We keep getting the same request from small fabrication shops that have just bought a welding robot: something to turn a long frame so the robot can always weld downhand. I want a single-axis headstock-and-tailstock positioner for them. It has to carry 500 kg, fixture included, with the centre of mass up to 150 mm off the axis. Frames run to 1.8 m long and sweep a 750 mm radius. It needs a full turn each way from the loading position, a half turn in 3.5 s or less, and the load must stay put when the power drops. It gets 400 V three-phase from a spare 1.5 kW servo channel in the robot's cabinet, so no cabinet of its own.

The floor space is 3.3 x 0.6 m on plain concrete that is never quite flat. Loaders work standing, so keep the axis between 0.9 and 1.15 m up. Keep the bare machine under 700 kg, because most customers unload with a small forklift. Expect spatter and dust. Frames get up to 35 °C warmer than the base during a shift. The welding return is 500 A at 60 % duty and has to come back through the machine without hurting it, and nobody wants leads that wind up.

We'll build about 60 a year in our own fabrication and machine shop, and I'd like each to cost us no more than about 9,000 dollars. There's no money for patterns or moulds. The toolroom mill travels 1,000 x 500 x 400 mm; bigger work goes on the portal mill, which we pay for by the hour. Customers have one fitter and a day for installation, so don't leave them a precision job on site.

**Design reasoning**

**What the load does to the two ends**

The payload weighs 500 x 9.81 = 4,905 N. At 150 mm off the axis it asks 736 N m of the drive. A frame with a radius of gyration of 0.4 m has about 91 kg m² about the axis. Bringing it to 78 degrees a second in 0.5 s adds about 250 N m, so the drive must give about 1,000 N m for short times.

A frame bolted to two plates also tries to tilt them. The worst case is the whole load lumped at a third of the span. Measured between the faceplates, that gives 4/27 x 4,905 x 2.02 = 1,470 N m. Taken back to the bearings, 2.27 m apart, it is 1,650 N m. This load decides more of the machine than the torque does.

**One base or two stands**

Two separate stands would save the beams, but each customer would then have to line up two axes 2 m apart. One base lets us do that in the shop, so the fitter only has to level it and fix it to the floor.

The base has two 100 x 100 x 6 mm square tubes, 250 mm apart between centres, with ribs, end plates and three foot bars. Six levelling screws stand on floor pads. A hard stop can lift one row of feet, by an estimated 3.3 kN. The pads therefore take two M12 anchors each, and the foot bars are welded to them once the base is level.

Each column is a 300 x 200 x 8 mm hollow section. The 1,960 N m peak bends it by about 6 MPa across the cable ports, and moves its top by 1.96e6 x 710² / (2 x 210,000 x 52.6e6) = 0.04 mm. Columns 710 mm high put the axis at 1,013 mm.

Cast stands would need patterns, which 60 machines a year and the cost aim rule out. Base, columns and housings are therefore S235 tube and plate, cut to size and welded.

**Turning 736 N m with 1.5 kW**

A 1.5 kW motor gives 7.2 N m at 2,000 rpm. A worm drive of 153:1 at about 50 % efficiency would deliver 7.2 x 153 x 0.5 = 550 N m, which is too little. A two-stage cycloidal reducer of the same ratio gives 7.2 x 153 x 0.8 = 880 N m, so its own rating of 784 N m is the limit. Its peak is 1,960 N m, and the amplifier holds the motor to 16 N m to respect that. Speed is 2,000 / 153 x 6 = 78 degrees a second.

The reducer's own bearings carry the faceplate and allow 2,156 N m of tilt. The motor lies in line behind it, inside a 300 mm square housing 375 mm long, with 5 mm left to the rear cover. Its brake grips with 6 to 9 N m. At the least it holds 6 x 153 = 918 N m at the plate, a quarter more than the load asks. At the most a stop from full speed reaches 9 x 153 / 0.8 = 1,720 N m, which the reducer's peak allows; with a brake of 12 N m it could reach 2,300 N m.

**A stiff tailstock that still lets the frame grow**

A self-aligning idler would forgive misalignment, but the headstock would then take up to 0.192 x 4,905 x 2.27 = 2,140 N m of tilt. That leaves nothing for anything else, so the idler is stiff.

Its 42CrMo4 spindle runs in two 70 x 110 x 20 mm ball bearings, 120 mm apart between centres. A frame that is 35 °C warmer grows by 2,021 x 12e-6 x 35 = 0.85 mm. The outer rings can slide 1 mm each way in their cartridge, so this growth loads the reducer only with the rings' sliding friction.

**Getting 500 A out past the bearings**

Current through a bearing pits it. A return cable clamped to the frame would have to wind through two turns among spatter. Instead, two copper blocks press on a bronze ring at the idler spindle's end, with about 29 x 24 mm of face each: 500 / 1,392 = 0.36 A/mm². Two 50 mm² cables run down the tail column to an insulated socket.

Phenolic laminate separates the driven hub from the reducer, and the bearing cartridge from its housing. The screws are held to 12.3 kN, which presses the collars of their laminate sleeves with 50 MPa, and conical washers keep most of that when the laminate sets. The hub's twelve grip 12 x 12.3 kN x 0.15 x 0.108 m = 2,390 N m, or 2,150 N m if a tenth of the preload is lost. Both are above the peak, and above the 1,720 N m of a stop on the brake. Four dowels in laminate bushes back them up, in case the faces are oily: alone they bear the peak with 1,960 / (4 x 0.103) = 4,760 N each, 43 MPa on the bush.

**Faceplates**

Each is a 400 x 20 mm C45 disc, cut from plate and milled. Eighteen M6 screws of class 12.9 hold it: 18 x 15 kN x 0.15 x 0.056 m = 2,270 N m. The fixture goes on six M10 holes and two reamed 10 mm dowel holes, on a 160 mm circle. There the screws alone grip 6 x 45 kN x 0.15 x 0.08 m = 3,240 N m. On an 80 mm circle they would grip 1,620 N m, less than the 1,960 N m peak, and someone will leave the dowels out one day. Fixtures need a flange wide enough for this circle, and screws that end inside the plate, because out there the earthed front cover lies only 9 mm behind the driven one.

**Machining what the toolroom mill can't reach**

The welded base and the columns are beyond the toolroom mill. Their screwed faces are milled on the portal mill after stress relief, and nothing else goes there. The housings do fit. Each stands on end while the bore and the seat behind it are cut from the front in one clamping, so the two are square to each other.

The walls inside the housings are plates welded in with a 1.5 mm root gap, centred by small nibs. The output hub, the drive flange, the cartridge and the spindle are turned, then milled and drilled. Flat laminate pieces are milled.

**Leads and spatter**

No lead crosses the turning joint. Motor, encoder and switch leads run from the head housing through a split frame, down the head column to a connector plate on its side. The harness is made up and tested on that plate, and passes the column's 50 mm ports with its plugs on. The return cables use the other column, away from the encoder lead. A rubber V-ring on each neck closes the gap between the 126 mm neck and the 131 mm hole in the front cover.

**Assembly and service**

The columns go on the base on shims, then the harnesses and housings. Reducer, adapter and motor follow. The drive flange, laminate and hub are joined and tested for insulation on the bench. The idler goes in as a finished cartridge. The columns are shimmed and shifted until the axes agree within 0.1 mm, then dowelled. Motor and brush gear come out at the rear, once the covers are off. A pin through a hardened bush into a slot in the drive flange sets the encoder's zero.

**Check against the brief**

- Frame length 1.8 m: met, 2,021 mm between faceplates.
- Sweep 750 mm: met, 870 mm to the deck's screw heads.
- Floor space 3.3 x 0.6 m: met, 2,930 x 500 mm over the pads.
- Axis height: met, 1,013 mm, between 900 and 1,150.
- Mass under 700 kg: estimated at 570 kg, to be weighed.
- Torque for 500 kg at 150 mm: met, 736 of 784 N m.
- Tilt from 500 kg: to be tested. Axes 0.2 mm out add an estimated 640 N m on rigid stands, which with the worst lump makes 2,290 N m, over the 2,156 allowed. The columns' give should halve the addition and bring it to about 1,970 N m. That give isn't worked out, so the shop brings the axes within 0.1 mm: 1,650 + 320 = 1,970 N m even on rigid stands, for more time at the shims. Levelling on site can undo this, as a base twisted by 0.1 mm per metre shifts axes 1,013 mm up by another 0.1 mm; the first machine's axes must be checked again once it is level. Before release the stands' give must be worked out, together with skew of the axes and of the fixture's flanges, which these sums leave out. If the total passes 2,156 N m, the reducer needs a higher tilt rating. A lump at mid-span gives only 1,390 N m before misalignment.
- Half turn in 3.5 s: met, 180 / 78 + 0.5 = 2.8 s.
- Full turn each way: met, held by software limits. A plain fixed stop can't allow two turns, so there is none.
- Load held without power: met, at least 918 against 736 N m. A stop on the brake from full speed is to be tested, because it can reach 1,720 of the reducer's 1,960 N m peak. That rests on a brake that grips with 6 to 9 N m, perhaps a special one, which the motor's maker must confirm.
- 400 V and 1.5 kW, no cabinet of its own: met in steady turning, 736 x 1.37 / 0.8 = 1,260 W, with the amplifier in the robot's cabinet. Speeding up takes about 1,700 W for a moment; the channel's overload rating must be checked for that.
- Frame 35 °C warmer: to be tested. The 0.85 mm of growth fits the 1 mm of float if the idler starts in the middle of it, but how freely the rings slide under tilt isn't known.
- 500 A at 60 %: to be tested for heating; the cables carry 5 A/mm².
- Leads that don't wind up: met, none crosses the turning joint.
- Spatter and dust: to be tested.
- Uneven floor and one day's installation: levelling screws and shop alignment serve these; to be tested on site. Levelling to within 0.1 mm per metre would be a precision job, so this stays open until the stands' give shows how much twist is allowed.
- Cost of 9,000 dollars: not costed; bought parts and shop hours must be added up before release. Welded stock sections, one bought reducer and little portal time serve it.

design.py (build123d, millimetres) builds the pieces and their assembly, and ends with product, the parts list, where each made piece names the folder of its shop programs. Its other words: bodies: what moves as one, the first standing still; joins: how the copies of a body hold; joints: a tree, each at 0 in the pose drawn; couples: gears, screws, belts and cables; springs: their two ends; cables: drawn only; order: each copy with the way it comes from, and how far; show: about six seconds of the product at work; yearly: how many are made in a year; spec: the ratings, loads, sizes and flows of such a product; turn: leaves its place by turning; drives: what moves each axis; tools: tool points with their payload; unit: two parts of one bought reducer or screw; tolerances: datums, sizes and fits that matter, by piece. Part 1 of 3:

FILE: design.py
"""Single-axis headstock and tailstock welding positioner, 500 kg."""

import math

from build123d import *


# ---------------------------------------------------------------- stock plate and screw threads
PLATE_2, PLATE_3, PLATE_5, PLATE_8, PLATE_10, PLATE_16, PLATE_19, PLATE_25, PLATE_32 = 1.9, 3.04, 4.76, 7.94, 9.53, 15.88, 19.05, 25.4, 31.75
PITCH = {4: 0.7, 5: 0.8, 6: 1, 8: 1.25, 10: 1.5, 12: 1.75}
TAP_DRILL = {4: 3.3, 5: 4.2, 6: 5, 8: 6.8, 10: 8.5, 12: 10.2}
CLEARANCE = {4: 4.5, 5: 5.5, 6: 6.6, 8: 9, 10: 11, 12: 13.5}
COUNTERBORE = {4: (7.5, 4), 6: (11, 6.5), 10: (18, 10.5), 12: (20, 7.5)}  # diameter, depth; M12 for a low head
CAP_HEAD = {4: (7, 4, 3), 5: (8.5, 5, 4), 6: (10, 6, 5), 8: (13, 8, 6), 10: (16, 10, 8), 12: (18, 12, 10)}  # ISO 4762: diameter, height, key
LOW_HEAD = {6: (10, 4, 4), 12: (18, 7, 8)}  # DIN 7984
BUTTON_HEAD = {4: (7.6, 2.2, 2.5), 5: (9.5, 2.75, 3)}  # ISO 7380
WASHER = {4: (4.3, 9, 0.8), 5: (5.3, 10, 1), 6: (6.4, 12, 1.6), 10: (10.5, 20, 2)}  # ISO 7089: bore, outside, thickness
HEAVY_WASHER, SPRING_WASHER, TOOTHED_WASHER = (8.4, 21, 4), (8.4, 18, 2), (5.3, 10, 0.9)  # DIN 7349 M8; DIN 6796 M8 and DIN 6798 A M5, as pressed
HEX_12 = (18, 7.5, 6)  # M12: across flats, head of ISO 4017, thin nut ISO 4035
EDGE = 0.6  # chamfer of turned edges and lead-ins
FIT, PILOT_PLAY = 0.03, 0.1  # play in a register: of small or ground pilots, and of large turned ones
DOWEL_PRESS = 0.03  # the hole that keeps a dowel or a bush is reamed so much under


def ring_of(circle, count, start=0):
    """Places evenly spaced on a pitch circle."""
    return [polar(circle / 2, start + 360 * k / count) for k in range(count)]


def polar(radius, angle):
    return radius * math.cos(math.radians(angle)), radius * math.sin(math.radians(angle))


def corners(x, y):
    return [(x, y), (-x, y), (-x, -y), (x, -y)]


def stepped(steps, start=0, bore=False, edge=EDGE):
    """The outline (r, z) of a turned outside or bore from (diameter, z of its end[, lead-in]) steps, with every standing edge chamfered."""
    way, points = -1 if bore else 1, []
    for k, (d, end, *lead_in) in enumerate(steps):
        r, size = d / 2, max([edge, *lead_in])
        before, after = (way * (r - steps[n][0] / 2) if 0 <= n < len(steps) else size for n in (k - 1, k + 1))
        first, last = (min(size, rise) if d and rise > 0 else 0 for rise in (before, after))
        for point in (r - way * first, start), (r, start + first), (r, end - last), (r - way * last, end):
            if not points or math.dist(point, points[-1]) > 1e-6:
                points.append(point)
        start = end
    return points


# ---------------------------------------------------------------- base
BASE_L, BASE_W = 2850, 370
BEAM_Z = 37  # underside of the beams above the floor
BEAM, BEAM_WALL, BEAM_R = 100, 6, 9  # square hollow section
BEAM_Y = 125
BEAM_L = BASE_L - 2 * PLATE_19
BEAM_VENT, BEAM_RELIEF = 8, 14  # vent underneath, and run-outs for the seats' tap and reamer
DECK_Z = BEAM_Z + BEAM
RIB_W, RIB_H, RIB_HOLE = 2 * BEAM_Y - BEAM, BEAM - 2 * BEAM_R, 50
RIB_X = [-1060, -530, 0, 530, 1060]
SEAT_T = 15.5  # seats, column flanges and top plates: plate of 19, milled after welding and stress relief on the face that is screwed
SEAT_Z = DECK_Z + SEAT_T
END_H, END_HOLE = SEAT_Z - BEAM_Z, 80  # the openings and the ribs' holes are a duct for the cell's leads and hoses
END_Z = BEAM_Z + END_H / 2
FOOT_L, FOOT_W, FOOT_R = 470, 120, 8
FOOT_X = [-(BASE_L - FOOT_W) / 2, 0, (BASE_L - FOOT_W) / 2]
JACK_Y, JACK_L = 210, 55  # M12 levelling screws
PAD_L, PAD_W, PAD_R = 200, 80, 5
PAD_SEAT_D, PAD_SEAT_DEPTH = 13, 2  # takes the levelling screw's tip
ANCHOR_D, ANCHOR_X = 14, 80  # for M12 floor anchors, which are set on site
HOUSING_X, HOUSING_L = 1045, 375  # inner end of each housing from the middle, and its length
STAND_X = HOUSING_X + HOUSING_L / 2
DECK_L, DECK_W, DECK_R = 2 * HOUSING_X - 2, 360, 2
DECK_PITCH, DECK_Y, DECK_HOLE = 505, 160, 6.6
DECK_SCREWS = [(k * DECK_PITCH, s * DECK_Y) for s in (-1, 1) for k in range(-2, 3)]
SEAT_L = BEAM_L / 2 - HOUSING_X
SEAT_SHIFT = (SEAT_L - HOUSING_L) / 2  # the seat's middle from the column's

# Each column stands on two shim packs, which set the height and pitch of its axis; the play of its screws sets side shift and yaw
SHIM_T, SHIM_W, SHIM_SLOT, SHIM_R = 1.52, 46, 14, 2  # a pack is made up of 0.3 to 3 of sheet and foil, in steps of 0.02, and drawn as one sheet
FLANGE_Z = SEAT_Z + SHIM_T

# ---------------------------------------------------------------- columns
COLUMN_H = 710  # with both plates
COLUMN_L, COLUMN_W, COLUMN_R = 300, 200, 20
COLUMN_WALL = 8
TUBE_H = COLUMN_H - 2 * SEAT_T
FLANGE_W, FLANGE_R = 360, 5
FLANGE_HOLE = 150
FLANGE_SCREWS = corners(FLANGE_HOLE, FLANGE_HOLE)
FLANGE_DOWELS = [(0, FLANGE_HOLE), (0, -FLANGE_HOLE)]
FLANGE_DOWEL_D, FLANGE_DOWEL_L = 10, 30
WAY_L, WAY_W, WAY_R = 200, 140, 20  # the seat is open in the middle, for the welding torch
TOP_W, TOP_R = 275, 3
TOP_Y = 119  # the housing is screwed on from below
TOP_SCREWS = [(x, s * TOP_Y) for s in (-1, 1) for x in (-150, 0, 150)]
TOP_DOWELS = [(-75, TOP_Y), (75, TOP_Y)]  # the housing has a hole for the first and a slot for the second
DOWEL_D, DOWEL_L, DOWEL_OUT, DOWEL_SLOT = 8, 20, 7, 11
TOP_Z = FLANGE_Z + COLUMN_H

# A harness is made up and tested on its connector plate. Its leads are drawn in with their plugs on, by ports in the column's far side,
# and a split frame grips them on the top plate
PANEL_Z, PANEL_W, PANEL_H, PANEL_R = 340, 190, 90, 8
PANEL_SCREWS = corners(PANEL_W / 2 - 10, PANEL_H / 2 - 10)
PORT_D, PORT_PITCH = 50, 60
PORTS = [(k * PORT_PITCH, 0) for k in (-1, 0, 1)]
POWER_AT, ENCODER_AT, SWITCH_AT = PORTS
RETURN_AT = PORTS[1]
POWER_THREAD, SIGNAL_THREAD, RETURN_THREAD, FINE_PITCH = 25, 16, 32, 1.5
POWER_TAIL, SIGNAL_TAIL, RETURN_TAIL = 16, 15, 35
ENTRY_Z = 235  # from the housing's front
ENTRY_X = ENTRY_Z - HOUSING_L / 2
ENTRY_W, ENTRY_L, ENTRY_H, ENTRY_R = 58, 147, 17, 4  # a frame for the cut-out of a 24-pole industrial connector
ENTRY_CUT, ENTRY_ROOM = (36, 112, 5), (70, 160, 10)  # in the top plate, where the plugs pass, and in the housing's floor
ENTRY_HOLES = corners(16, 65)
ENTRY_SCREWS = [(ENTRY_X + x, y) for x, y in ENTRY_HOLES]
POWER_LEAD, ENCODER_LEAD, SWITCH_LEAD, EARTH_LEAD = (42, 12), (21, 8), (-21, 7), (-42, 3.5)  # place across the frame, diameter
RETURN_LEADS = [(42, 12.5), (-42, 12.5)]
LABEL_W, LABEL_H, LABEL_T, LABEL_R, LABEL_Z = 145, 100, 0.91, 6, 647
RIVET_D, RIVET_L, RIVET_HOLE, RIVET_INSET = 3, 8, 3.3, 6.5  # ISO 8746 grooved rivets
RIVETS = corners(LABEL_W / 2 - RIVET_INSET, LABEL_H / 2 - RIVET_INSET)

# ---------------------------------------------------------------- housings
# Places in a housing: z runs along the axis, back from the end that faces the work; y is up.
HOUSING, HOUSING_WALL, HOUSING_R = 300, 10, 20
FOOT_CUT = 1.5  # milled off the welded housing's underside: within 0.1 of its size from the bore, and square to the seat within 0.03
AXIS_H = HOUSING / 2 - FOOT_CUT
AXIS_Z = TOP_Z + AXIS_H
# What is welded into the tube enters the smallest that EN 10219 allows, and clears its seam; eight nibs, dressed to suit, centre it with a root gap all round
ROOT_GAP, INNER_R = 1.5, 15
INNER = HOUSING - 2 * HOUSING_WALL - 2 * ROOT_GAP
NIB_AT, NIB_L, NIB_H, NIB_RAMP = 75, 60, ROOT_GAP - 0.1, 15
WALL_Z, WALL_T = 58, 30  # the bearing wall, under the lifting eye, and its thickness at the milled seat
SEAT_ROOM = 4  # the seat is so much wider than the flange that lies on it
# Once welded in, the wall is cut only from the housing's front, its near end. The seat on its back is roughed in the loose plate,
# and back-faced through the bore in the same clamping as the bore
SEAT_STOCK = 1
WALL_CLAMPS, WALL_CLAMP_D = corners(120, 120), 6.6  # hold the loose wall while its back is milled
WALL_BACK = WALL_Z + WALL_T
EYE_Z, EYE_TURN = 70, -40  # an M8 eye bears 140 kg and lifts one housing with its faceplate; the machine is lifted by two slings round its beams
EYE_ROOM, EYE_ROOM_DEPTH = 12, 9  # in the wall's edge, for the tap and the eye's tip
FRAME_OPENING, FRAME_R = 246, 15
COVER, COVER_R, COVER_HOLE = 276, 14, 131
COVER_PITCH = 129
COVER_CORNERS, COVER_MIDDLES = corners(COVER_PITCH, COVER_PITCH), ring_of(2 * COVER_PITCH, 4)
V_RING = [(-1.5, -8), (4, -8), (6.5, -4), (2.5, -3.4), (7.5, -0.6), (7, 0.2), (0, -2.4), (-1.5, -2.4)]  # on each neck; its lip shuts the front cover against spatter and dust
EARTH_AT, EARTH_SPOT, EARTH_SPOT_DEPTH, EARTH_TAP = (-99, -99), 14, 0.5, 10  # a bare spot face on the head wall

# ---------------------------------------------------------------- faceplates
PLATE_D, PLATE_T, PLATE_EDGE = 400, 20, 1.5
HEAD_GAP, TAIL_GAP = 9, 20  # from faceplate to housing
HEAD_FACE, TAIL_FACE = -HEAD_GAP - PLATE_T, -TAIL_GAP - PLATE_T
NECK_D, RECESS = 126, 3  # the register for hub or spindle
HUB_NOSE, SPINDLE_NOSE = -HEAD_GAP - RECESS, -TAIL_GAP - RECESS
PLATE_CIRCLE, PLATE_COUNT, PLATE_TAP = 112, 18, 12
PLATE_SCREWS = ring_of(PLATE_CIRCLE, PLATE_COUNT)
# The turning frame goes on four pairs of holes: six take M10 screws, and two opposite ones are reamed for its dowels, 10 H7.
# Six screws of class 12.9 at 45 kN grip 3240 N m at a friction of 0.15; the dowels alone bear the peak of 1960 N m at 156 MPa of shear.
# The screws must end inside the plate: the earthed front cover lies 9 behind the driven one.
FIXTURE_CIRCLE, PIN_DOWEL_D, PIN_DOWEL_L = 160, 10, 26
FIXTURE_HOLES = [polar(FIXTURE_CIRCLE / 2, middle + s * half) for middle, half in ((0, 13), (90, 20), (180, 13), (270, 20)) for s in (-1, 1)]
FIXTURE_DOWELS = FIXTURE_HOLES[::4]
FIXTURE_SCREWS = [place for place in FIXTURE_HOLES if place not in FIXTURE_DOWELS]
# The plate's own 18 screws, class 12.9 at 15 kN, grip 2270 N m. Two dowels bear the peak alone, at 310 MPa, and set the zero notch one way only
CLOCK_AT, CLOCK_IN_NECK, CLOCK_IN_PLATE = [polar(42, 42), polar(38, 222)], 14, 13
NOTCH_W, NOTCH_DEPTH = 7, 2.5
PLATE_OUT = stepped([(PLATE_D, PLATE_T)], edge=PLATE_EDGE)
PLATE_IN = stepped([(0, PLATE_T - RECESS), (NECK_D, PLATE_T)], bore=True)

# ---------------------------------------------------------------- headstock drive
# Two-stage cycloidal reducer of size 80E. Its own z runs back from the output face.
REDUCER_Z = WALL_Z - 25
REDUCER_PILOT, REDUCER_D, REDUCER_CIRCLE, REDUCER_FLANGE_T = 190, 222, 204, 18
REDUCER_SCREWS = ring_of(REDUCER_CIRCLE, 16, 11.25)
CASE_FRONT, CASE_FLANGE, CASE_BACK = 8, WALL_BACK - REDUCER_Z, 82
OUTPUT_D, OUTPUT_RECESS, OUTPUT_CIRCLE, OUTPUT_TAP = 168, 134, 150, 14
OUTPUT_SCREWS = ring_of(OUTPUT_CIRCLE, 12, 15)
OUTPUT_DOWEL = (OUTPUT_CIRCLE / 2, 0)
OUTPUT_SEAL, OUTPUT_LIP = (OUTPUT_D, 182, 7), 0.8
MAIN_BEARING, MAIN_SHOULDER = (144, 174, 14), 156
PINS, PIN_D, PIN_CIRCLE, THROW = 40, 6, 154, 1.5
SUN_TEETH, SPUR_TEETH, MODULE = 15, 57, 1
RATIO = 1 + PINS * SPUR_TEETH // SUN_TEETH
CRANKS = ring_of(MODULE * (SUN_TEETH + SPUR_TEETH), 3)
JOURNAL_D, ECCENTRIC_D = 24, 30
SPUR_Z, SPUR_T, GEAR_ROOM = 12, 7, 20
DISC_T, DISC_GAP, DISC_HOLE = 11, 0.5, 24
RING_Z = 33.5
DISC_Z = [RING_Z + DISC_GAP, RING_Z + DISC_T + 2 * DISC_GAP]
RING_BACK = RING_Z + 2 * DISC_T + 3 * DISC_GAP
MAIN_Z = [RING_Z - MAIN_BEARING[2], RING_BACK]
CARRIER_BACK = 80
POST, POST_R, POST_PLAY = [(27, -8), (58, -24), (58, 24), (27, 8)], 7, 2
INPUT_D, INPUT_L = 40, 50

# AC servo motor with a 130 flange. Its own z runs back from the flange's face.
MOTOR_Z, MOTOR, MOTOR_L, MOTOR_FLANGE_T = WALL_Z + 90, 130, 220, 16
MOTOR_PILOT, MOTOR_PILOT_L, MOTOR_CIRCLE, MOTOR_TAP = 110, 6, 145, 16
MOTOR_SCREWS = ring_of(MOTOR_CIRCLE, 4, 45)
SHAFT_D, SHAFT_L, SHAFT_TAP = 22, 55, 16
KEY, KEY_L, KEY_DEPTH, KEY_Z = 6, 32, 3.5, -33  # DIN 6885 A
STATOR_D, ROTOR_D, STACK_Z, STACK_L, WINDING = 116, 70, 36, 70, 11
MOTOR_BEARING, MOTOR_BEARING_Z = (25, 52, 15), [2, 121]
BRAKE_Z, BRAKE_D, BRAKE_L, BRAKE_DISC_Z, BRAKE_DISC_T = 138, 104, 30, 159, 4
CAP_Z, CAP_D = 175, 100
ENCODER_Z, ENCODER_D, ENCODER_L = 180, 58, 30
SOCKET_D, SOCKET_X, PLUG_X, PLUG_ARM = 22, 82, 100, 45  # M23 sockets and their angled plugs
SOCKET_Z = [ENTRY_Z - MOTOR_Z, 197]

ADAPTER_Z = WALL_BACK + REDUCER_FLANGE_T
ADAPTER_L, ADAPTER_FLANGE_T, ADAPTER_D = MOTOR_Z - ADAPTER_Z, 18, 186
REGISTER_L, POCKET_D, POCKET_L, THROAT_D = 10, 178, 16, 46
INPUT_SEAL, SEAL_SEAT_L = (INPUT_D, 62, 7), 8.5
CASE_RING, MOTOR_RING, OUTPUT_RING = (184, 3), (MOTOR_PILOT, 2), (130, 2)  # O-rings: bore, cord
GLAND_DEPTH, GLAND_WIDTH = 1.6, 2.7  # round a cord of 2
CASE_GROOVE_D, CASE_GROOVE_Z, CASE_GROOVE_W = 185.2, 75.5, 4
GREASE_R, LEVEL_ANGLE, GREASE_THREAD, GREASE_PITCH = 83, 28, 10, 1
GREASE_PORTS = [polar(GREASE_R, LEVEL_ANGLE), (0, -GREASE_R)]  # level and vent beside the motor, which leaves air above the grease for its expansion; inlet below
SEALING_RING = {6: (6.2, 10, 1), 8: (8.2, 12, 1), 10: (10.2, 14, 1)}  # DIN 7603
SEAL_LEAD = 1.2  # lead-in for the O-rings of case and drive flange, and for the input seal
ADAPTER_OUT = stepped([(REDUCER_D, ADAPTER_FLANGE_T), (ADAPTER_D, ADAPTER_L)])
ADAPTER_IN = stepped([(REDUCER_PILOT, REGISTER_L, SEAL_LEAD), (POCKET_D, POCKET_L), (INPUT_SEAL[1], POCKET_L + SEAL_SEAT_L, SEAL_LEAD),
                      (THROAT_D, ADAPTER_L - MOTOR_PILOT_L - 1), (MOTOR_PILOT, ADAPTER_L - GLAND_DEPTH), (MOTOR_PILOT + 2 * GLAND_WIDTH, ADAPTER_L)], bore=True, edge=0.4)

# The drive flange lies steel on steel on the reducer and shuts its gear room. Its 12 screws, class 12.9 at 25 kN, grip 3380 N m at a friction of 0.15.
DRIVE_D, DRIVE_T, SPIGOT_L, DISH_D, DISH_DEPTH = 238, 13, 7, 40, 4
DRIVE_Z = REDUCER_Z - DRIVE_T
DRIVE_GROOVE_D, DRIVE_GROOVE_Z, DRIVE_GROOVE_W = OUTPUT_RECESS - 2 * GLAND_DEPTH, REDUCER_Z + 2.2, 2.65
# Grease that is pumped in behind the reducer passes its bearings, discs and gears, and leaves by this outlet.
# At zero it faces a plugged hole in the housing's far side, through which a drain tube is screwed in.
OUTLET_THREAD, OUTLET_FLAT, OUTLET_R, OUTLET_D, OUTLET_TAP = 8, 117, 61, 5, 10
OUTLET_Z = DRIVE_Z + DRIVE_T / 2
OUTLET_BORE, OUTLET_DEPTH = OUTLET_THREAD - GREASE_PITCH, OUTLET_FLAT - OUTLET_R + 3
ACCESS_THREAD, ACCESS_L = 20, 9

# Hub and cartridge are bolted through laminate, so that no welding current crosses a bearing. Their screws are drawn to 12.3 kN, 50 MPa on each
# sleeve's collar, on conical washers that keep nine tenths of it when the laminate sets. The hub's 12 grip 2390 N m at a friction of 0.15.
# With no friction at all, four dowels in laminate bushes bear the peak of 1960 N m without play: 4.8 kN each, 43 MPa on the bush.
BOLTED_T, INSULATION, COLLAR_T = 10, 3, 6
SLEEVE_D, SLEEVE_BORE, SLEEVE_L, SLEEVE_COLLAR, SLEEVE_HOLE = 11, 8.2, DRIVE_T + 2, 3, 11.2
SLEEVE_OUT = stepped([(HEAVY_WASHER[1], SLEEVE_COLLAR), (SLEEVE_D, SLEEVE_COLLAR + SLEEVE_L)], edge=0.3)
SLEEVE_IN = stepped([(SLEEVE_BORE, SLEEVE_COLLAR + SLEEVE_L)], bore=True, edge=0)
HUB_D, HUB_T, HUB_CIRCLE, HUB_START = 232, 12, 216, 33.75
DISC_FRONT = DRIVE_Z - INSULATION
HUB_FLANGE_Z = DISC_FRONT - HUB_T
HUB_SCREWS = [place for k, place in enumerate(ring_of(HUB_CIRCLE, 16, HUB_START)) if k % 4]
HUB_DOWELS = [polar(r, HUB_START + 90 * k) for k, r in enumerate((100, 104, 104, 104))]  # the hub goes on one way only
HEAD_ROOM, HEAD_HOLE = 20, 15  # round the heads of the drive flange's screws, in hub and insulator
HUB_OUT = stepped([(NECK_D - PILOT_PLAY, HUB_FLANGE_Z), (HUB_D, DISC_FRONT)], start=HUB_NOSE)
DOWEL_BUSH_D, DOWEL_BUSH_HEAD, DOWEL_BUSH_ROOM = 16, (20, INSULATION - 0.2), 20.5
DOWEL_BUSH_OUT = stepped([(DOWEL_BUSH_HEAD[0], 0), (DOWEL_BUSH_D + FIT, DRIVE_T)], start=-DOWEL_BUSH_HEAD[1], edge=0.4)
DOWEL_BUSH_IN = stepped([(PIN_DOWEL_D - DOWEL_PRESS, DRIVE_T)], start=-DOWEL_BUSH_HEAD[1], bore=True, edge=0)

# Home switch and zero pin go in from the rear, in the wall's far upper corner. A lobe of the drive flange has the zero slot, and carries the switch's dog.
HOME_ANGLE, HOME_R, ZERO_ANGLE, LOBE_R = 135, 125, -14, 10
HOME_AT = polar(HOME_R, HOME_ANGLE)
DOG_D, DOG_L = 14, 19  # its screw's head lies flush with the face that the switch sees
DOG_OUT = stepped([(DOG_D, DOG_L)])
SWITCH_D, SWITCH_L, SWITCH_GAP, SWITCH_ROOM, SWITCH_HOLE, SWITCH_NUT = 12, 65, 2, 22, 12.2, (15, 2.5)
BRACKET_FROM, BRACKET_TO, BRACKET_W, BRACKET_R = 113, 154, 38, 5
BRACKET_SCREWS, BRACKET_SLOT, BRACKET_TAP = [(146, -10), (146, 10)], 8, 10
ZERO_D, BUSH_D, BUSH_L = 10, 15, 12  # DIN 179
ZERO_SLOT, ZERO_SLOT_W, ZERO_WAY = 12, ZERO_D + 0.04, HOME_ANGLE + ZERO_ANGLE  # the slot points at the axis, so that the pin sets only the angle
ZERO_AT, PARK_AT = polar(HOME_R, ZERO_WAY), polar(150, 45)
ZERO_NOSE, ZERO_THREAD, ZERO_THREAD_L, ZERO_RELIEF, ZERO_KNOB_D, ZERO_KNOB_L = 52, 12, 12, 4, 18, 16
ZERO_SEAT = ZERO_NOSE + ZERO_THREAD_L + ZERO_RELIEF
ZERO_STEPS = [(ZERO_D - 0.02, ZERO_NOSE), (ZERO_THREAD, ZERO_SEAT), (ZERO_KNOB_D, ZERO_SEAT + ZERO_KNOB_L)]
ZERO_OUT = stepped(ZERO_STEPS, edge=1.2)
ZERO_RELIEF_D = 9.4

# ---------------------------------------------------------------- tailstock
IDLER_BEARING, BEARING_Z = (70, 110, 20), [30, 150]  # 6014-2RS
BEARING_BACK = BEARING_Z[1] + IDLER_BEARING[2]
FLOAT = 1  # each way, for the heat growth of the turning frame
SPINDLE_BORE, SPINDLE_FLANGE_Z, SHOULDER_D, WAIST_D = 36, 6, 82, 69
SPINDLE_THREAD_Z, SPINDLE_PITCH, RELIEF_D, RELIEF_W = 186, 2, 67, 4
RING_SEAT_D, SPINDLE_END = 62, 222
TAB_W, TAB_DEPTH, TAB_FROM = 8, 3.5, 164
WAIST_FROM, WAIST_TO = BEARING_Z[0] + IDLER_BEARING[2] + 4, BEARING_Z[1] - 4
SPINDLE_STEPS = [(NECK_D - PILOT_PLAY, SPINDLE_FLANGE_Z), (SHOULDER_D, BEARING_Z[0]), (IDLER_BEARING[0], WAIST_FROM), (WAIST_D, WAIST_TO),
                 (IDLER_BEARING[0], SPINDLE_THREAD_Z), (RING_SEAT_D - FIT, SPINDLE_END)]
SPINDLE_OUT = stepped(SPINDLE_STEPS, start=SPINDLE_NOSE)
SPINDLE_IN = stepped([(SPINDLE_BORE, SPINDLE_END)], start=SPINDLE_NOSE, bore=True)
RELIEF_Z = BEARING_BACK - RELIEF_W + 1
SPACER_L = BEARING_Z[1] - BEARING_Z[0] - IDLER_BEARING[2]
SPACER_OUT, SPACER_IN = stepped([(80, SPACER_L)]), stepped([(IDLER_BEARING[0] + 0.2, SPACER_L)], bore=True)
TAB_WASHER, LOCK_NUT = (98, 85, 1.5), (92, 12)  # MB 14, KM 14
CARTRIDGE_D, CARTRIDGE_FLANGE, CARTRIDGE_CIRCLE, CARTRIDGE_WAIST = 140, 194, 170, 102
CARTRIDGE_FRONT, CARTRIDGE_BACK, CARTRIDGE_SEAT = 24, 174, WALL_BACK + COLLAR_T
CARTRIDGE_SCREWS = ring_of(CARTRIDGE_CIRCLE, 8, 22.5)
CARTRIDGE_OUT = stepped([(CARTRIDGE_D - PILOT_PLAY, CARTRIDGE_SEAT), (CARTRIDGE_FLANGE, CARTRIDGE_SEAT + BOLTED_T), (CARTRIDGE_D, CARTRIDGE_BACK)], start=CARTRIDGE_FRONT)
CARTRIDGE_STEPS = [(IDLER_BEARING[1], BEARING_Z[0] + IDLER_BEARING[2] + 3 * FLOAT), (CARTRIDGE_WAIST, BEARING_Z[1] - FLOAT), (IDLER_BEARING[1], CARTRIDGE_BACK)]
CARTRIDGE_IN = stepped(CARTRIDGE_STEPS, start=CARTRIDGE_FRONT, bore=True)
TAIL_BORE = 150
COLLAR_OUT = stepped([(TAIL_BORE - PILOT_PLAY, WALL_T), (CARTRIDGE_FLANGE, WALL_T + COLLAR_T)])
COLLAR_IN = stepped([(CARTRIDGE_D, WALL_T + COLLAR_T)], bore=True)
LID_D, LID_T, LID_BORE, LID_CIRCLE, LID_TAP = 144, 10, 101, 125, 15
LID_SCREWS, HOLDER_SCREWS = ring_of(LID_CIRCLE, 4), ring_of(LID_CIRCLE, 4, 45)
LID_SPIGOT = CARTRIDGE_BACK - BEARING_BACK - FLOAT
LID_OUT = stepped([(IDLER_BEARING[1] - PILOT_PLAY, 0), (LID_D, LID_T)], start=-LID_SPIGOT)
LID_IN = stepped([(LID_BORE, LID_T)], start=-LID_SPIGOT, bore=True)

# Welding return, 500 A: two blocks that springs press on a ring on the spindle's end; they run in conductive grease
CONTACT_D, CONTACT_L, CONTACT_WEB, CONTACT_TAP = 84, 30, 10, 12
CONTACT_SCREWS = ring_of(49, 4, 45)
CONTACT_OUT = stepped([(CONTACT_D, CONTACT_WEB)], start=-CONTACT_L, edge=1.5)
CONTACT_IN = stepped([(RING_SEAT_D, 0), (SPINDLE_BORE, CONTACT_WEB)], start=-CONTACT_L, bore=True)
HOLDER_Z = CARTRIDGE_BACK + LID_T
HOLDER_L, HOLDER_W, HOLDER_T, HOLDER_R, HOLDER_BORE = 206, 124, 37, 15, 96
BLOCK_END, BLOCK_W, BLOCK_T, BLOCK_PLAY = 76, 32, 24, 0.1
BLOCK_Z = HOLDER_Z + HOLDER_T - BLOCK_T - BLOCK_PLAY
BLOCK_NOSE, TERMINAL_X, TERMINAL_W, TERMINAL_H = 39.5, 65, 20, 9
TERMINAL_L = 2 * (BLOCK_END - TERMINAL_X)
SLOT_END, SLOT_R = 86, 6
KEEPER_T, KEEPER_BORE = 5, 88
BLOCK_TRAVEL = 4  # each way: a closed window round its terminal keeps each block in the holder, and ends its wear
WINDOW_L, WINDOW_W = TERMINAL_L + 2 * BLOCK_TRAVEL, TERMINAL_W + 1
SPRING_D, SPRING_WIRE, SPRING_COILS, SPRING_FREE, SPRING_L, SPRING_SEAT = 9.5, 1.4, 7, 26, 19, 2  # 63 N as fitted
PRESSURE_THREAD, PRESSURE_L = 12, 20  # hexagon heads and lock nuts, for a spanner from the rear: four turns back slacken a spring, two forward follow the wear
RETURN_LUG = (10.5, 18.5, 2.6, 46, 12.4, 9.8, 18)  # 50 mm2, M10: hole, palm width and thickness, length, tube, its bore, barrel
EARTH_LUG = (5.3, 10, 1.4, 21, 4.2, 2.6, 7)  # 2.5 mm2, M5

UP, DOWN = (Align.CENTER, Align.CENTER, Align.MIN), (Align.CENTER, Align.CENTER, Align.MAX)
FLIP = Rot(180, 0, 0)


# ---------------------------------------------------------------- features that many pieces share
def turned(outside, inside=None):
    """The half section of a turned piece."""
    inside = inside or [(0, outside[0][1]), (0, outside[-1][1])]
    with BuildSketch(Plane.XZ) as half:
        Polygon(*outside, *reversed(inside), align=None)
    return half.sketch


def on_top(places, z):
    return Locations(*[Pos(x, y, z) for x, y in places])


def underneath(places, z):
    return Locations(*[Pos(x, y, z) * FLIP for x, y in places])


def bore(d, depth):
    Cylinder(d / 2, depth, align=DOWN, mode=Mode.SUBTRACT)


def drill_depth(thread, depth):
    """A blind thread is drilled three pitches deeper."""
    return depth + 3 * PITCH[thread]


def blind_thread(thread, depth):
    bore(thread, depth)
    bore(TAP_DRILL[thread], drill_depth(thread, depth))


def counterbored(thread, through):
    bore(CLEARANCE[thread], through)
    bore(*COUNTERBORE[thread])


def turn_by(places, angle):
    return [polar(math.hypot(x, y), math.degrees(math.atan2(y, x)) + angle) for x, y in places]


# ---------------------------------------------------------------- base
BEAM_DECK_HOLES = [(x, y - BEAM_Y) for x, y in DECK_SCREWS if y > 0]
BEAM_RELIEFS = [(s * STAND_X + x, y - BEAM_Y) for s in (-1, 1) for x, y in FLANGE_SCREWS + FLANGE_DOWELS if y > 0]
BEAM_VENT_X = FOOT_W


def make_side_beam():
    with BuildPart() as beam:
        with BuildSketch(Plane.YZ):
            RectangleRounded(BEAM, BEAM, BEAM_R)
            RectangleRounded(BEAM - 2 * BEAM_WALL, BEAM - 2 * BEAM_WALL, BEAM_R - BEAM_WALL, mode=Mode.SUBTRACT)
        extrude(amount=BEAM_L / 2, both=True)
        with on_top(BEAM_DECK_HOLES, BEAM / 2):
            bore(5, BEAM_WALL)
        with on_top(BEAM_RELIEFS, BEAM / 2):
            bore(BEAM_RELIEF, BEAM_WALL)
        with underneath([(BEAM_VENT_X, 0)], -BEAM / 2):
            bore(BEAM_VENT, BEAM_WALL)
    return beam.part


def make_cross_rib():
    with BuildPart() as rib:
        with BuildSketch():
            Rectangle(RIB_W, RIB_H)
            Circle(RIB_HOLE / 2, mode=Mode.SUBTRACT)
        extrude(amount=PLATE_10)
    return rib.part


def make_end_plate():
    with BuildPart() as plate:
        with BuildSketch():
            Rectangle(BASE_W, END_H)
            Circle(END_HOLE / 2, mode=Mode.SUBTRACT)
        extrude(amount=PLATE_19)
    return plate.part


def make_foot_bar():
    with BuildPart() as bar:
        with BuildSketch():
            RectangleRounded(FOOT_W, FOOT_L, FOOT_R)
        extrude(amount=PLATE_19)
        with on_top([(0, JACK_Y), (0, -JACK_Y)], PLATE_19):
            bore(12, PLATE_19)
    return bar.part


def make_column_seat():
    with BuildPart() as seat:
        with BuildSketch():
            with Locations((SEAT_SHIFT, 0)):
                Rectangle(SEAT_L, FLANGE_W)
            RectangleRounded(WAY_L, WAY_W, WAY_R, mode=Mode.SUBTRACT)
        extrude(amount=SEAT_T)
        with on_top(FLANGE_SCREWS, SEAT_T):
            bore(12, SEAT_T)
        with on_top(FLANGE_DOWELS, SEAT_T):
            bore(FLANGE_DOWEL_D - DOWEL_PRESS, SEAT_T)
    return seat.part


def make_column_shim():
    """It slides out past the slackened screws."""
    with BuildPart() as shim:
        with BuildSketch():
            RectangleRounded(SHIM_W, FLANGE_W, SHIM_R)
            with Locations((-SHIM_W / 2, FLANGE_HOLE), (-SHIM_W / 2, -FLANGE_HOLE)):
                SlotCenterToCenter(SHIM_W, SHIM_SLOT, mode=Mode.SUBTRACT)
        extrude(amount=SHIM_T)
    return shim.part


def make_deck():
    with BuildPart() as deck:
        with BuildSketch():
            RectangleRounded(DECK_L, DECK_W, DECK_R)
        extrude(amount=PLATE_3)
        with on_top(DECK_SCREWS, PLATE_3):
            bore(DECK_HOLE, PLATE_3)
    return deck.part


def make_floor_pad():
    with BuildPart() as pad:
        with BuildSketch():
            RectangleRounded(PAD_L, PAD_W, PAD_R)
        extrude(amount=PLATE_16)
        with on_top([(ANCHOR_X, 0), (-ANCHOR_X, 0)], PLATE_16):
            bore(ANCHOR_D, PLATE_16)
        with on_top([(0, 0)], PLATE_16):
            bore(PAD_SEAT_D, PAD_SEAT_DEPTH)
    return pad.part


# ---------------------------------------------------------------- columns
TUBE_Z = FLANGE_Z + SEAT_T
LABEL_HOLES = [(y, LABEL_Z - TUBE_Z + z) for y, z in RIVETS]


def make_column_flange():
    with BuildPart() as flange:
        with BuildSketch():
            RectangleRounded(HOUSING_L, FLANGE_W, FLANGE_R)
        extrude(amount=SEAT_T)
        with on_top(FLANGE_SCREWS, SEAT_T):
            counterbored(12, SEAT_T)
        with on_top(FLANGE_DOWELS, SEAT_T):
            bore(FLANGE_DOWEL_D, SEAT_T)
    return flange.part


def column(side):
    """The tube, with the ports and threads for a connector plate in its wall toward +y or -y."""
    wall = Plane((0, side * COLUMN_W / 2, PANEL_Z - TUBE_Z), x_dir=(1, 0, 0), z_dir=(0, side, 0))
    with BuildPart() as tube:
        with BuildSketch():
            RectangleRounded(COLUMN_L, COLUMN_W, COLUMN_R)
            RectangleRounded(COLUMN_L - 2 * COLUMN_WALL, COLUMN_W - 2 * COLUMN_WALL, COLUMN_R - COLUMN_WALL, mode=Mode.SUBTRACT)
        extrude(amount=TUBE_H)
        for places, d in (PORTS, PORT_D), (PANEL_SCREWS, 5):
            with Locations(wall):
                with Locations(*places):
                    bore(d, COLUMN_WALL)
    return tube.part


def make_tail_column():
    with BuildPart() as tube:
        add(column(1))
    return tube.part


def make_head_column():
    with BuildPart() as tube:
        add(column(-1))
        with Locations(Plane.YZ.offset(COLUMN_L / 2)):
            with Locations(*LABEL_HOLES):
                bore(RIVET_D, COLUMN_WALL)
    return tube.part


def panel(*sockets):
    with BuildPart() as plate:
        with BuildSketch():
            RectangleRounded(PANEL_W, PANEL_H, PANEL_R)
        extrude(amount=PLATE_5)
        with on_top(PANEL_SCREWS, PLATE_5):
            bore(CLEARANCE[5], PLATE_5)
        for place, thread in sockets:
            with on_top([place], PLATE_5):
                bore(thread, PLATE_5)
    return plate.part


def make_connector_plate():
    with BuildPart() as plate:
        add(panel((POWER_AT, POWER_THREAD), (ENCODER_AT, SIGNAL_THREAD), (SWITCH_AT, SIGNAL_THREAD)))
    return plate.part


def make_return_plate():
    with BuildPart() as plate:
        add(panel((RETURN_AT, RETURN_THREAD)))
    return plate.part


def make_top_plate():
    with BuildPart() as plate:
        with BuildSketch():
            RectangleRounded(HOUSING_L, TOP_W, TOP_R)
            with Locations((ENTRY_X, 0)):
                RectangleRounded(*ENTRY_CUT, mode=Mode.SUBTRACT)
        extrude(amount=SEAT_T)
        with underneath(TOP_SCREWS, 0):
            counterbored(10, SEAT_T)
        with on_top(TOP_DOWELS, SEAT_T):
            bore(DOWEL_D - DOWEL_PRESS, SEAT_T)
        with on_top(ENTRY_SCREWS, SEAT_T):
            bore(5, SEAT_T)
    return plate.part


def make_rating_plate():
    with BuildPart() as plate:
        with BuildSketch():
            RectangleRounded(LABEL_W, LABEL_H, LABEL_R)
        extrude(amount=LABEL_T)
        with on_top(RIVETS, LABEL_T):
            bore(RIVET_HOLE, LABEL_T)
    return plate.part


# ---------------------------------------------------------------- housings
def make_tail_housing():
    foot, floor = Plane.XY.offset(-AXIS_H), HOUSING_WALL - FOOT_CUT
    with BuildPart() as tube:
        with BuildSketch(Plane.YZ):
            RectangleRounded(HOUSING, HOUSING, HOUSING_R)
            RectangleRounded(HOUSING - 2 * HOUSING_WALL, HOUSING - 2 * HOUSING_WALL, HOUSING_R - HOUSING_WALL, mode=Mode.SUBTRACT)
        extrude(amount=HOUSING_L / 2, both=True)
        split(bisect_by=foot, keep=Keep.TOP)
        with on_top([(EYE_Z - HOUSING_L / 2, 0)], HOUSING / 2):
            bore(8, HOUSING_WALL)
        for places, d in (TOP_SCREWS, 10), (TOP_DOWELS[:1], DOWEL_D + FIT):
            with underneath(places, -AXIS_H):
                bore(d, floor)
        with BuildSketch(foot):
            with Locations(TOP_DOWELS[1]):
                SlotOverall(DOWEL_SLOT, DOWEL_D + FIT)
            with Locations((ENTRY_X, 0)):
                RectangleRounded(*ENTRY_ROOM)
        extrude(amount=floor, mode=Mode.SUBTRACT)
    return tube.part


ACCESS_AT = (OUTLET_Z - HOUSING_L / 2, -HOUSING / 2, 0)


def make_head_housing():
    with BuildPart() as tube:
        add(make_tail_housing())
        with Locations(Location(ACCESS_AT, (90, 0, 0))):
            bore(ACCESS_THREAD, HOUSING_WALL)
    return tube.part


def inner_outline():
    with BuildSketch() as outline:
        RectangleRounded(INNER, INNER, INNER_R)
        with PolarLocations(INNER / 2, 4):
            with Locations((0, NIB_AT), (0, -NIB_AT)):
                Trapezoid(NIB_L, NIB_H, NIB_RAMP, rotation=-90, align=(Align.CENTER, Align.MIN))
    return outline.sketch


def bearing_wall(pilot, flange):
    """The plate that is welded across a housing: its bore and seat, and room for the lifting eye's tip."""
    with BuildPart() as wall:
        extrude(inner_outline(), PLATE_32)
        revolve(turned(stepped([(pilot, WALL_T), (flange + SEAT_ROOM, PLATE_32 + 1)], start=-1, bore=True)), Axis.Z, mode=Mode.SUBTRACT)
        with on_top(WALL_CLAMPS, PLATE_32):
            bore(WALL_CLAMP_D, PLATE_32)
        with Locations(Location((0, INNER / 2, EYE_Z - WALL_Z), (-90, 0, 0))):
            bore(EYE_ROOM, EYE_ROOM_DEPTH)
    return wall.part


def make_head_wall():
    with BuildPart() as wall:
        add(bearing_wall(REDUCER_PILOT, REDUCER_D))
        for places, d in (REDUCER_SCREWS, 8), ([HOME_AT], SWITCH_ROOM), ([ZERO_AT], BUSH_D - DOWEL_PRESS), ([PARK_AT], ZERO_THREAD):
            with on_top(places, PLATE_32):
                bore(d, PLATE_32)
        with on_top(turn_by(BRACKET_SCREWS, HOME_ANGLE), PLATE_32):
            blind_thread(4, BRACKET_TAP)
        with on_top([EARTH_AT], PLATE_32):
            bore(EARTH_SPOT, EARTH_SPOT_DEPTH)
        with on_top([EARTH_AT], PLATE_32 - EARTH_SPOT_DEPTH):
            blind_thread(5, EARTH_TAP)
    return wall.part


def make_tail_wall():
    with BuildPart() as wall:
        add(bearing_wall(TAIL_BORE, CARTRIDGE_FLANGE))
        with on_top(CARTRIDGE_SCREWS, WALL_T):
            bore(8, WALL_T)
    return wall.part


def make_cover_frame():
    with BuildPart() as frame:
        with BuildSketch():
            add(inner_outline())
            RectangleRounded(FRAME_OPENING, FRAME_OPENING, FRAME_R, mode=Mode.SUBTRACT)
        extrude(amount=PLATE_8)
        for places, thread in (COVER_CORNERS, 5), (COVER_MIDDLES, 4):
            with on_top(places, PLATE_8):
                bore(thread, PLATE_8)
    return frame.part


def make_rear_cover():
    with BuildPart() as cover:
        with BuildSketch():
            RectangleRounded(COVER, COVER, COVER_R)
        extrude(amount=PLATE_2)
        for places, thread in (COVER_CORNERS, 5), (COVER_MIDDLES, 4):
            with on_top(places, PLATE_2):
                bore(CLEARANCE[thread], PLATE_2)
    return cover.part


def make_front_cover():
    with BuildPart() as cover:
        add(make_rear_cover())
        with on_top([(0, 0)], PLATE_2):
            bore(COVER_HOLE, PLATE_2)
    return cover.part


def make_faceplate():
    with BuildPart() as plate:
        revolve(turned(PLATE_OUT, PLATE_IN), Axis.Z)
        with underneath(PLATE_SCREWS, 0):
            counterbored(6, PLATE_T)
        for places, d in (FIXTURE_SCREWS, 10), (FIXTURE_DOWELS, PIN_DOWEL_D):
            with underneath(places, 0):
                bore(d, PLATE_T)
        with on_top(CLOCK_AT, PLATE_T - RECESS):
            bore(PIN_DOWEL_D + FIT, CLOCK_IN_PLATE)
        with on_top([(0, PLATE_D / 2 - NOTCH_DEPTH + NOTCH_W / 2)], PLATE_T):  # zero notch
            bore(NOTCH_W, PLATE_T)
    return plate.part


# ---------------------------------------------------------------- headstock
def faceplate_seat(nose):
    """The holes that a faceplate needs in the end of hub or spindle."""
    with underneath(PLATE_SCREWS, nose):
        blind_thread(6, PLATE_TAP)
    with underneath(CLOCK_AT, nose):
        bore(PIN_DOWEL_D - DOWEL_PRESS, CLOCK_IN_NECK)


SPIGOT_END = REDUCER_Z + SPIGOT_L
SPIGOT_R = (OUTPUT_RECESS - FIT) / 2
SPIGOT_OUT = [(SPIGOT_R, REDUCER_Z), (SPIGOT_R, SPIGOT_END - EDGE), (SPIGOT_R - EDGE, SPIGOT_END)]
OUTLET = Location((-OUTLET_FLAT, 0, OUTLET_Z), (0, -90, 0))


def make_drive_flange():
    with BuildPart() as flange:
        with BuildSketch(Plane.XY.offset(DRIVE_Z)) as outline:
            Circle(DRIVE_D / 2)
            SlotCenterPoint((Vector(HOME_AT) + Vector(ZERO_AT)) / 2, HOME_AT, 2 * LOBE_R)
            fillet([v for v in outline.vertices() if v.Y > 0 and abs(math.hypot(v.X, v.Y) - DRIVE_D / 2) < 0.01], LOBE_R)
            with Locations((-OUTLET_FLAT, 0)):
                Rectangle(DRIVE_D, DRIVE_D / 2, align=(Align.MAX, Align.CENTER), mode=Mode.SUBTRACT)
        extrude(amount=DRIVE_T)
        revolve(turned(SPIGOT_OUT), Axis.Z)
        with BuildSketch(Plane.XY.offset(DRIVE_GROOVE_Z)):
            Circle(OUTPUT_RECESS / 2)
            Circle(DRIVE_GROOVE_D / 2, mode=Mode.SUBTRACT)
        extrude(amount=DRIVE_GROOVE_W, mode=Mode.SUBTRACT)
        with on_top([(0, 0)], SPIGOT_END):  # clears the pinion's screw
            bore(DISH_D, DISH_DEPTH)
        for places, d in (OUTPUT_SCREWS, CLEARANCE[8]), (HUB_SCREWS, SLEEVE_HOLE), (HUB_DOWELS, DOWEL_BUSH_D), ([HOME_AT], 4):
            with on_top(places, REDUCER_Z):
                bore(d, DRIVE_T)
        with BuildSketch(Plane.XY.offset(DRIVE_Z)):  # the spigot centres the flange, and the carrier's dowel only clocks it
            with Locations(OUTPUT_DOWEL):
                SlotOverall(DOWEL_SLOT, DOWEL_D + FIT)
            with Locations(ZERO_AT):
                SlotOverall(ZERO_SLOT, ZERO_SLOT_W, rotation=ZERO_WAY)
        extrude(amount=DRIVE_T, mode=Mode.SUBTRACT)
        with Locations(OUTLET):
            bore(OUTLET_THREAD, OUTLET_TAP)
            bore(OUTLET_BORE, OUTLET_DEPTH)
        with on_top([(-OUTLET_R, 0)], SPIGOT_END):
            bore(OUTLET_D, SPIGOT_END - OUTLET_Z)
    return flange.part


def make_output_hub():
    with BuildPart() as hub:
        revolve(turned(HUB_OUT), Axis.Z)
        faceplate_seat(HUB_NOSE)
        for places, d in (HUB_SCREWS, 8), (HUB_DOWELS, PIN_DOWEL_D - DOWEL_PRESS), (OUTPUT_SCREWS, HEAD_ROOM):
            with on_top(places, DISC_FRONT):
                bore(d, HUB_T)
    return hub.part


def make_hub_insulator():
    with BuildPart() as disc:
        Cylinder(DRIVE_D / 2, INSULATION, align=UP)
        for places, d in (HUB_SCREWS, SLEEVE_HOLE), (HUB_DOWELS, DOWEL_BUSH_ROOM), (OUTPUT_SCREWS, HEAD_HOLE):
            with on_top(places, INSULATION):
                bore(d, INSULATION)
    return disc.part


def make_dowel_bush():
    with BuildPart() as bush:
        revolve(turned(DOWEL_BUSH_OUT, DOWEL_BUSH_IN), Axis.Z)
    return bush.part


def make_insulating_sleeve():
    with BuildPart() as sleeve:
        revolve(turned(SLEEVE_OUT, SLEEVE_IN), Axis.Z)
    return sleeve.part


def make_motor_adapter():
    with BuildPart() as adapter:
        revolve(turned(ADAPTER_OUT, ADAPTER_IN), Axis.Z)
        with on_top(REDUCER_SCREWS, ADAPTER_FLANGE_T):
            bore(CLEARANCE[8], ADAPTER_FLANGE_T)
        with on_top(MOTOR_SCREWS, ADAPTER_L):
            blind_thread(8, MOTOR_TAP)
        with on_top(GREASE_PORTS, ADAPTER_L):
            bore(GREASE_THREAD, ADAPTER_L - POCKET_L)
    return adapter.part


def make_switch_dog():
    with BuildPart() as dog:
        revolve(turned(DOG_OUT), Axis.Z)
        with on_top([(0, 0)], DOG_L):
            counterbored(4, DOG_L)
    return dog.part

def make_switch_bracket():
    with BuildPart() as bracket:
        with BuildSketch():
            with Locations(((BRACKET_FROM + BRACKET_TO) / 2, 0)):
                RectangleRounded(BRACKET_TO - BRACKET_FROM, BRACKET_W, BRACKET_R)
            with Locations((HOME_R, 0)):
                Circle(SWITCH_HOLE / 2, mode=Mode.SUBTRACT)
            with Locations(*BRACKET_SCREWS):
                SlotOverall(BRACKET_SLOT, CLEARANCE[4], rotation=90, mode=Mode.SUBTRACT)
        extrude(amount=PLATE_3)
    return bracket.part


def make_zero_pin():
    """Set through the bush into the drive flange to master the encoder, and parked in a tapped hole while the axis runs."""
    with BuildPart() as pin:
        revolve(turned(ZERO_OUT), Axis.Z)
        with BuildSketch(Plane.XY.offset(ZERO_SEAT - ZERO_RELIEF)):
            Circle(ZERO_THREAD / 2)
            Circle(ZERO_RELIEF_D / 2, mode=Mode.SUBTRACT)
        extrude(amount=ZERO_RELIEF, mode=Mode.SUBTRACT)
    return pin.part


# ---------------------------------------------------------------- tailstock
def make_idler_spindle():
    with BuildPart() as spindle:
        revolve(turned(SPINDLE_OUT, SPINDLE_IN), Axis.Z)
        with BuildSketch(Plane.XY.offset(RELIEF_Z)):  # thread relief
            Circle(IDLER_BEARING[0] / 2)
            Circle(RELIEF_D / 2, mode=Mode.SUBTRACT)
        extrude(amount=RELIEF_W, mode=Mode.SUBTRACT)
        with BuildSketch(Plane.XZ.offset(TAB_DEPTH - IDLER_BEARING[0] / 2)):  # slot for the tab washer
            with Locations((0, SPINDLE_THREAD_Z)):
                SlotOverall(2 * (SPINDLE_THREAD_Z - TAB_FROM), TAB_W, rotation=90)
        extrude(amount=-TAB_DEPTH, mode=Mode.SUBTRACT)
        faceplate_seat(SPINDLE_NOSE)
        with on_top(CONTACT_SCREWS, SPINDLE_END):
            blind_thread(6, CONTACT_TAP)
    return spindle.part


def make_bearing_cartridge():
    with BuildPart() as cartridge:
        revolve(turned(CARTRIDGE_OUT, CARTRIDGE_IN), Axis.Z)
        with on_top(CARTRIDGE_SCREWS, CARTRIDGE_SEAT + BOLTED_T):
            bore(SLEEVE_HOLE, BOLTED_T)
        with on_top(LID_SCREWS, CARTRIDGE_BACK):
            blind_thread(6, LID_TAP)
    return cartridge.part


def make_cartridge_insulator():
    with BuildPart() as collar:
        revolve(turned(COLLAR_OUT, COLLAR_IN), Axis.Z)
        with on_top(CARTRIDGE_SCREWS, WALL_T + COLLAR_T):
            bore(SLEEVE_HOLE, COLLAR_T)
    return collar.part


def make_bearing_spacer():
    with BuildPart() as spacer:
        revolve(turned(SPACER_OUT, SPACER_IN), Axis.Z)
    return spacer.part


def make_bearing_cap():
    with BuildPart() as cap:
        revolve(turned(LID_OUT, LID_IN), Axis.Z)
        with on_top(LID_SCREWS, LID_T):
            counterbored(6, LID_T)
        with on_top(HOLDER_SCREWS, LID_T):
            bore(6, LID_T)
    return cap.part


def make_contact_ring():
    with BuildPart() as ring:
        revolve(turned(CONTACT_OUT, CONTACT_IN), Axis.Z)
        with on_top(CONTACT_SCREWS, CONTACT_WEB):
            bore(CLEARANCE[6], CONTACT_WEB)
    return ring.part


def make_contact_block():
    with BuildPart() as block:
        with Locations(((BLOCK_NOSE + BLOCK_END) / 2, 0)):
            Box(BLOCK_END - BLOCK_NOSE, BLOCK_W, BLOCK_T, align=UP)
        with on_top([(0, 0)], BLOCK_T):  # the face that runs on the ring
            bore(CONTACT_D, BLOCK_T)
        with BuildSketch(Plane.XY.offset(BLOCK_T)):
            with Locations((TERMINAL_X, 0)):
                RectangleRounded(TERMINAL_L, TERMINAL_W, SLOT_R)
        extrude(amount=TERMINAL_H)
        with on_top([(TERMINAL_X, 0)], BLOCK_T + TERMINAL_H):
            bore(10, BLOCK_T + TERMINAL_H)
        with Locations(Location((BLOCK_END, 0, BLOCK_T / 2), (0, 90, 0))):
            bore(SPRING_D + 1, SPRING_SEAT)
    return block.part


SLOT_DEPTH, SLOT_W = BLOCK_T + BLOCK_PLAY, BLOCK_W + 2 * BLOCK_PLAY


def make_brush_holder():
    with BuildPart() as holder:
        with BuildSketch():
            RectangleRounded(HOLDER_L, HOLDER_W, HOLDER_R)
            Circle(HOLDER_BORE / 2, mode=Mode.SUBTRACT)
        extrude(amount=HOLDER_T)
        with BuildSketch(Plane.XY.offset(HOLDER_T)):
            RectangleRounded(2 * SLOT_END, SLOT_W, SLOT_R)
        extrude(amount=-SLOT_DEPTH, mode=Mode.SUBTRACT)
        with on_top(HOLDER_SCREWS, HOLDER_T):
            bore(CLEARANCE[6], HOLDER_T)
        with Locations(*[Location((s * HOLDER_L / 2, 0, HOLDER_T - SLOT_DEPTH + BLOCK_T / 2), (0, s * 90, 0)) for s in (-1, 1)]):
            bore(PRESSURE_THREAD, HOLDER_L / 2 - SLOT_END)
    return holder.part


def make_brush_keeper():
    with BuildPart() as keeper:
        with BuildSketch():
            RectangleRounded(HOLDER_L, HOLDER_W, HOLDER_R)
            Circle(KEEPER_BORE / 2, mode=Mode.SUBTRACT)
            with Locations((TERMINAL_X, 0), (-TERMINAL_X, 0)):
                RectangleRounded(WINDOW_L, WINDOW_W, SLOT_R, mode=Mode.SUBTRACT)
        extrude(amount=KEEPER_T)
        with on_top(HOLDER_SCREWS, KEEPER_T):
            bore(CLEARANCE[6], KEEPER_T)
    return keeper.part


def make_brush_spring():
    """A coil, drawn as the tube that it fills"""
    return make_sleeve(SPRING_D - 2 * SPRING_WIRE, SPRING_D, SPRING_L)


# ---------------------------------------------------------------- bought: the reducer
def gear_outline(teeth):
    """Involute teeth of 20 degrees, the first along +x."""
    pitch, pressure = MODULE * teeth / 2, math.radians(20)
    base, root, tip = pitch * math.cos(pressure), pitch - 1.25 * MODULE, pitch + MODULE
    involute = lambda r: math.tan(a := math.acos(min(base / r, 1))) - a
    flank = [(r, math.degrees(0.47 * math.pi / teeth + involute(pitch) - involute(r))) for r in (root, pitch, tip)]
    tooth = [(r, -half) for r, half in flank] + flank[::-1]
    with BuildSketch() as outline:
        Polygon(*[polar(r, 360 * k / teeth + a) for k in range(teeth) for r, a in tooth], align=None)
    return outline.sketch


def carrier_posts(play=0):
    with BuildSketch() as post:
        Polygon(*POST, align=None)
        fillet(post.vertices(), POST_R)
        if play:
            offset(amount=play)
    with BuildSketch() as posts:
        for angle in 60, 180, 300:
            add(post.sketch.rotate(Axis.Z, angle))
    return posts.sketch


def make_reducer_case():
    outside = [(REDUCER_PILOT - FIT, CASE_FLANGE), (REDUCER_D, CASE_FLANGE + REDUCER_FLANGE_T), (REDUCER_PILOT - FIT, CASE_GROOVE_Z),
               (CASE_GROOVE_D, CASE_GROOVE_Z + CASE_GROOVE_W), (REDUCER_PILOT - FIT, CASE_BACK)]
    inside = [(OUTPUT_SEAL[1], CASE_FRONT + OUTPUT_SEAL[2]), (MAIN_BEARING[1], RING_Z), (PIN_CIRCLE + 1, RING_BACK), (MAIN_BEARING[1], CASE_BACK)]
    with BuildPart() as case:
        revolve(turned(stepped(outside, CASE_FRONT, edge=0.4), stepped(inside, CASE_FRONT, bore=True, edge=0)), Axis.Z)
        with on_top(ring_of(PIN_CIRCLE, PINS), DISC_Z[0]):  # the ring pins, in their seats
            Cylinder(PIN_D / 2, 2 * DISC_T + DISC_GAP, align=UP)
        with on_top(REDUCER_SCREWS, CASE_FLANGE + REDUCER_FLANGE_T):
            bore(CLEARANCE[8], REDUCER_FLANGE_T)
    return case.part


def make_reducer_carrier():
    front = [(OUTPUT_D, MAIN_Z[0] - 2), (MAIN_SHOULDER, MAIN_Z[0]), (MAIN_BEARING[0], RING_Z)]
    recess = [(OUTPUT_RECESS, GEAR_ROOM, SEAL_LEAD), (DISC_HOLE, RING_Z)]
    rear = [(MAIN_BEARING[0], RING_BACK + MAIN_BEARING[2]), (MAIN_SHOULDER, CARRIER_BACK)]
    with BuildPart() as carrier:
        revolve(turned(stepped(front, edge=0), stepped(recess, bore=True, edge=0)), Axis.Z)
        extrude(carrier_posts().moved(Pos(0, 0, RING_Z)), RING_BACK - RING_Z)
        revolve(turned(stepped(rear, RING_BACK, edge=0), stepped([(INPUT_D + 2, CARRIER_BACK)], RING_BACK, bore=True, edge=0)), Axis.Z)
        with on_top(CRANKS, CARRIER_BACK):
            bore(JOURNAL_D + 2 * FIT, CARRIER_BACK - GEAR_ROOM)
        with underneath(OUTPUT_SCREWS, 0):
            bore(8, OUTPUT_TAP)
        with underneath([OUTPUT_DOWEL], 0):
            bore(DOWEL_D - DOWEL_PRESS, DOWEL_L / 2)
    return carrier.part


def make_crankshaft():
    """With its spur gear; journals and eccentrics are drawn to the outside of their roller bearings"""
    with BuildPart() as crank:
        extrude(gear_outline(SPUR_TEETH).moved(Pos(0, 0, SPUR_Z)), SPUR_T)
        with Locations((0, 0, SPUR_Z + SPUR_T)):
            Cylinder(JOURNAL_D / 2, CARRIER_BACK - SPUR_Z - SPUR_T, align=UP)
        with Locations((0, THROW, DISC_Z[0]), (0, -THROW, DISC_Z[1])):
            Cylinder(ECCENTRIC_D / 2, DISC_T, align=UP)
    return crank.part


def make_cycloid_disc():
    def flank(turn):
        centre = Vector(polar(PIN_CIRCLE / 2, 90 + turn)) - Vector(polar(THROW, 90 + PINS * turn))
        normal = Vector(polar(PIN_CIRCLE / 2, 90 + turn)) - Vector(polar(THROW * PINS, 90 + PINS * turn))
        return centre - normal.normalized() * (PIN_D / 2 + 0.08)

    lobe = 360 / (PINS - 1)
    with BuildPart() as disc:
        with BuildSketch():
            with BuildLine():
                for k in range(PINS - 1):
                    Spline(*[flank(lobe * (k + n / 16)) for n in range(17)])
            make_face()
            Circle(DISC_HOLE / 2, mode=Mode.SUBTRACT)
            with Locations(*CRANKS):
                Circle(ECCENTRIC_D / 2 + FIT, mode=Mode.SUBTRACT)
        extrude(amount=DISC_T / 2, both=True)
        extrude(carrier_posts(POST_PLAY), DISC_T / 2, both=True, mode=Mode.SUBTRACT)
    return disc.part


SHAFT_TIP = MOTOR_Z - SHAFT_L - REDUCER_Z
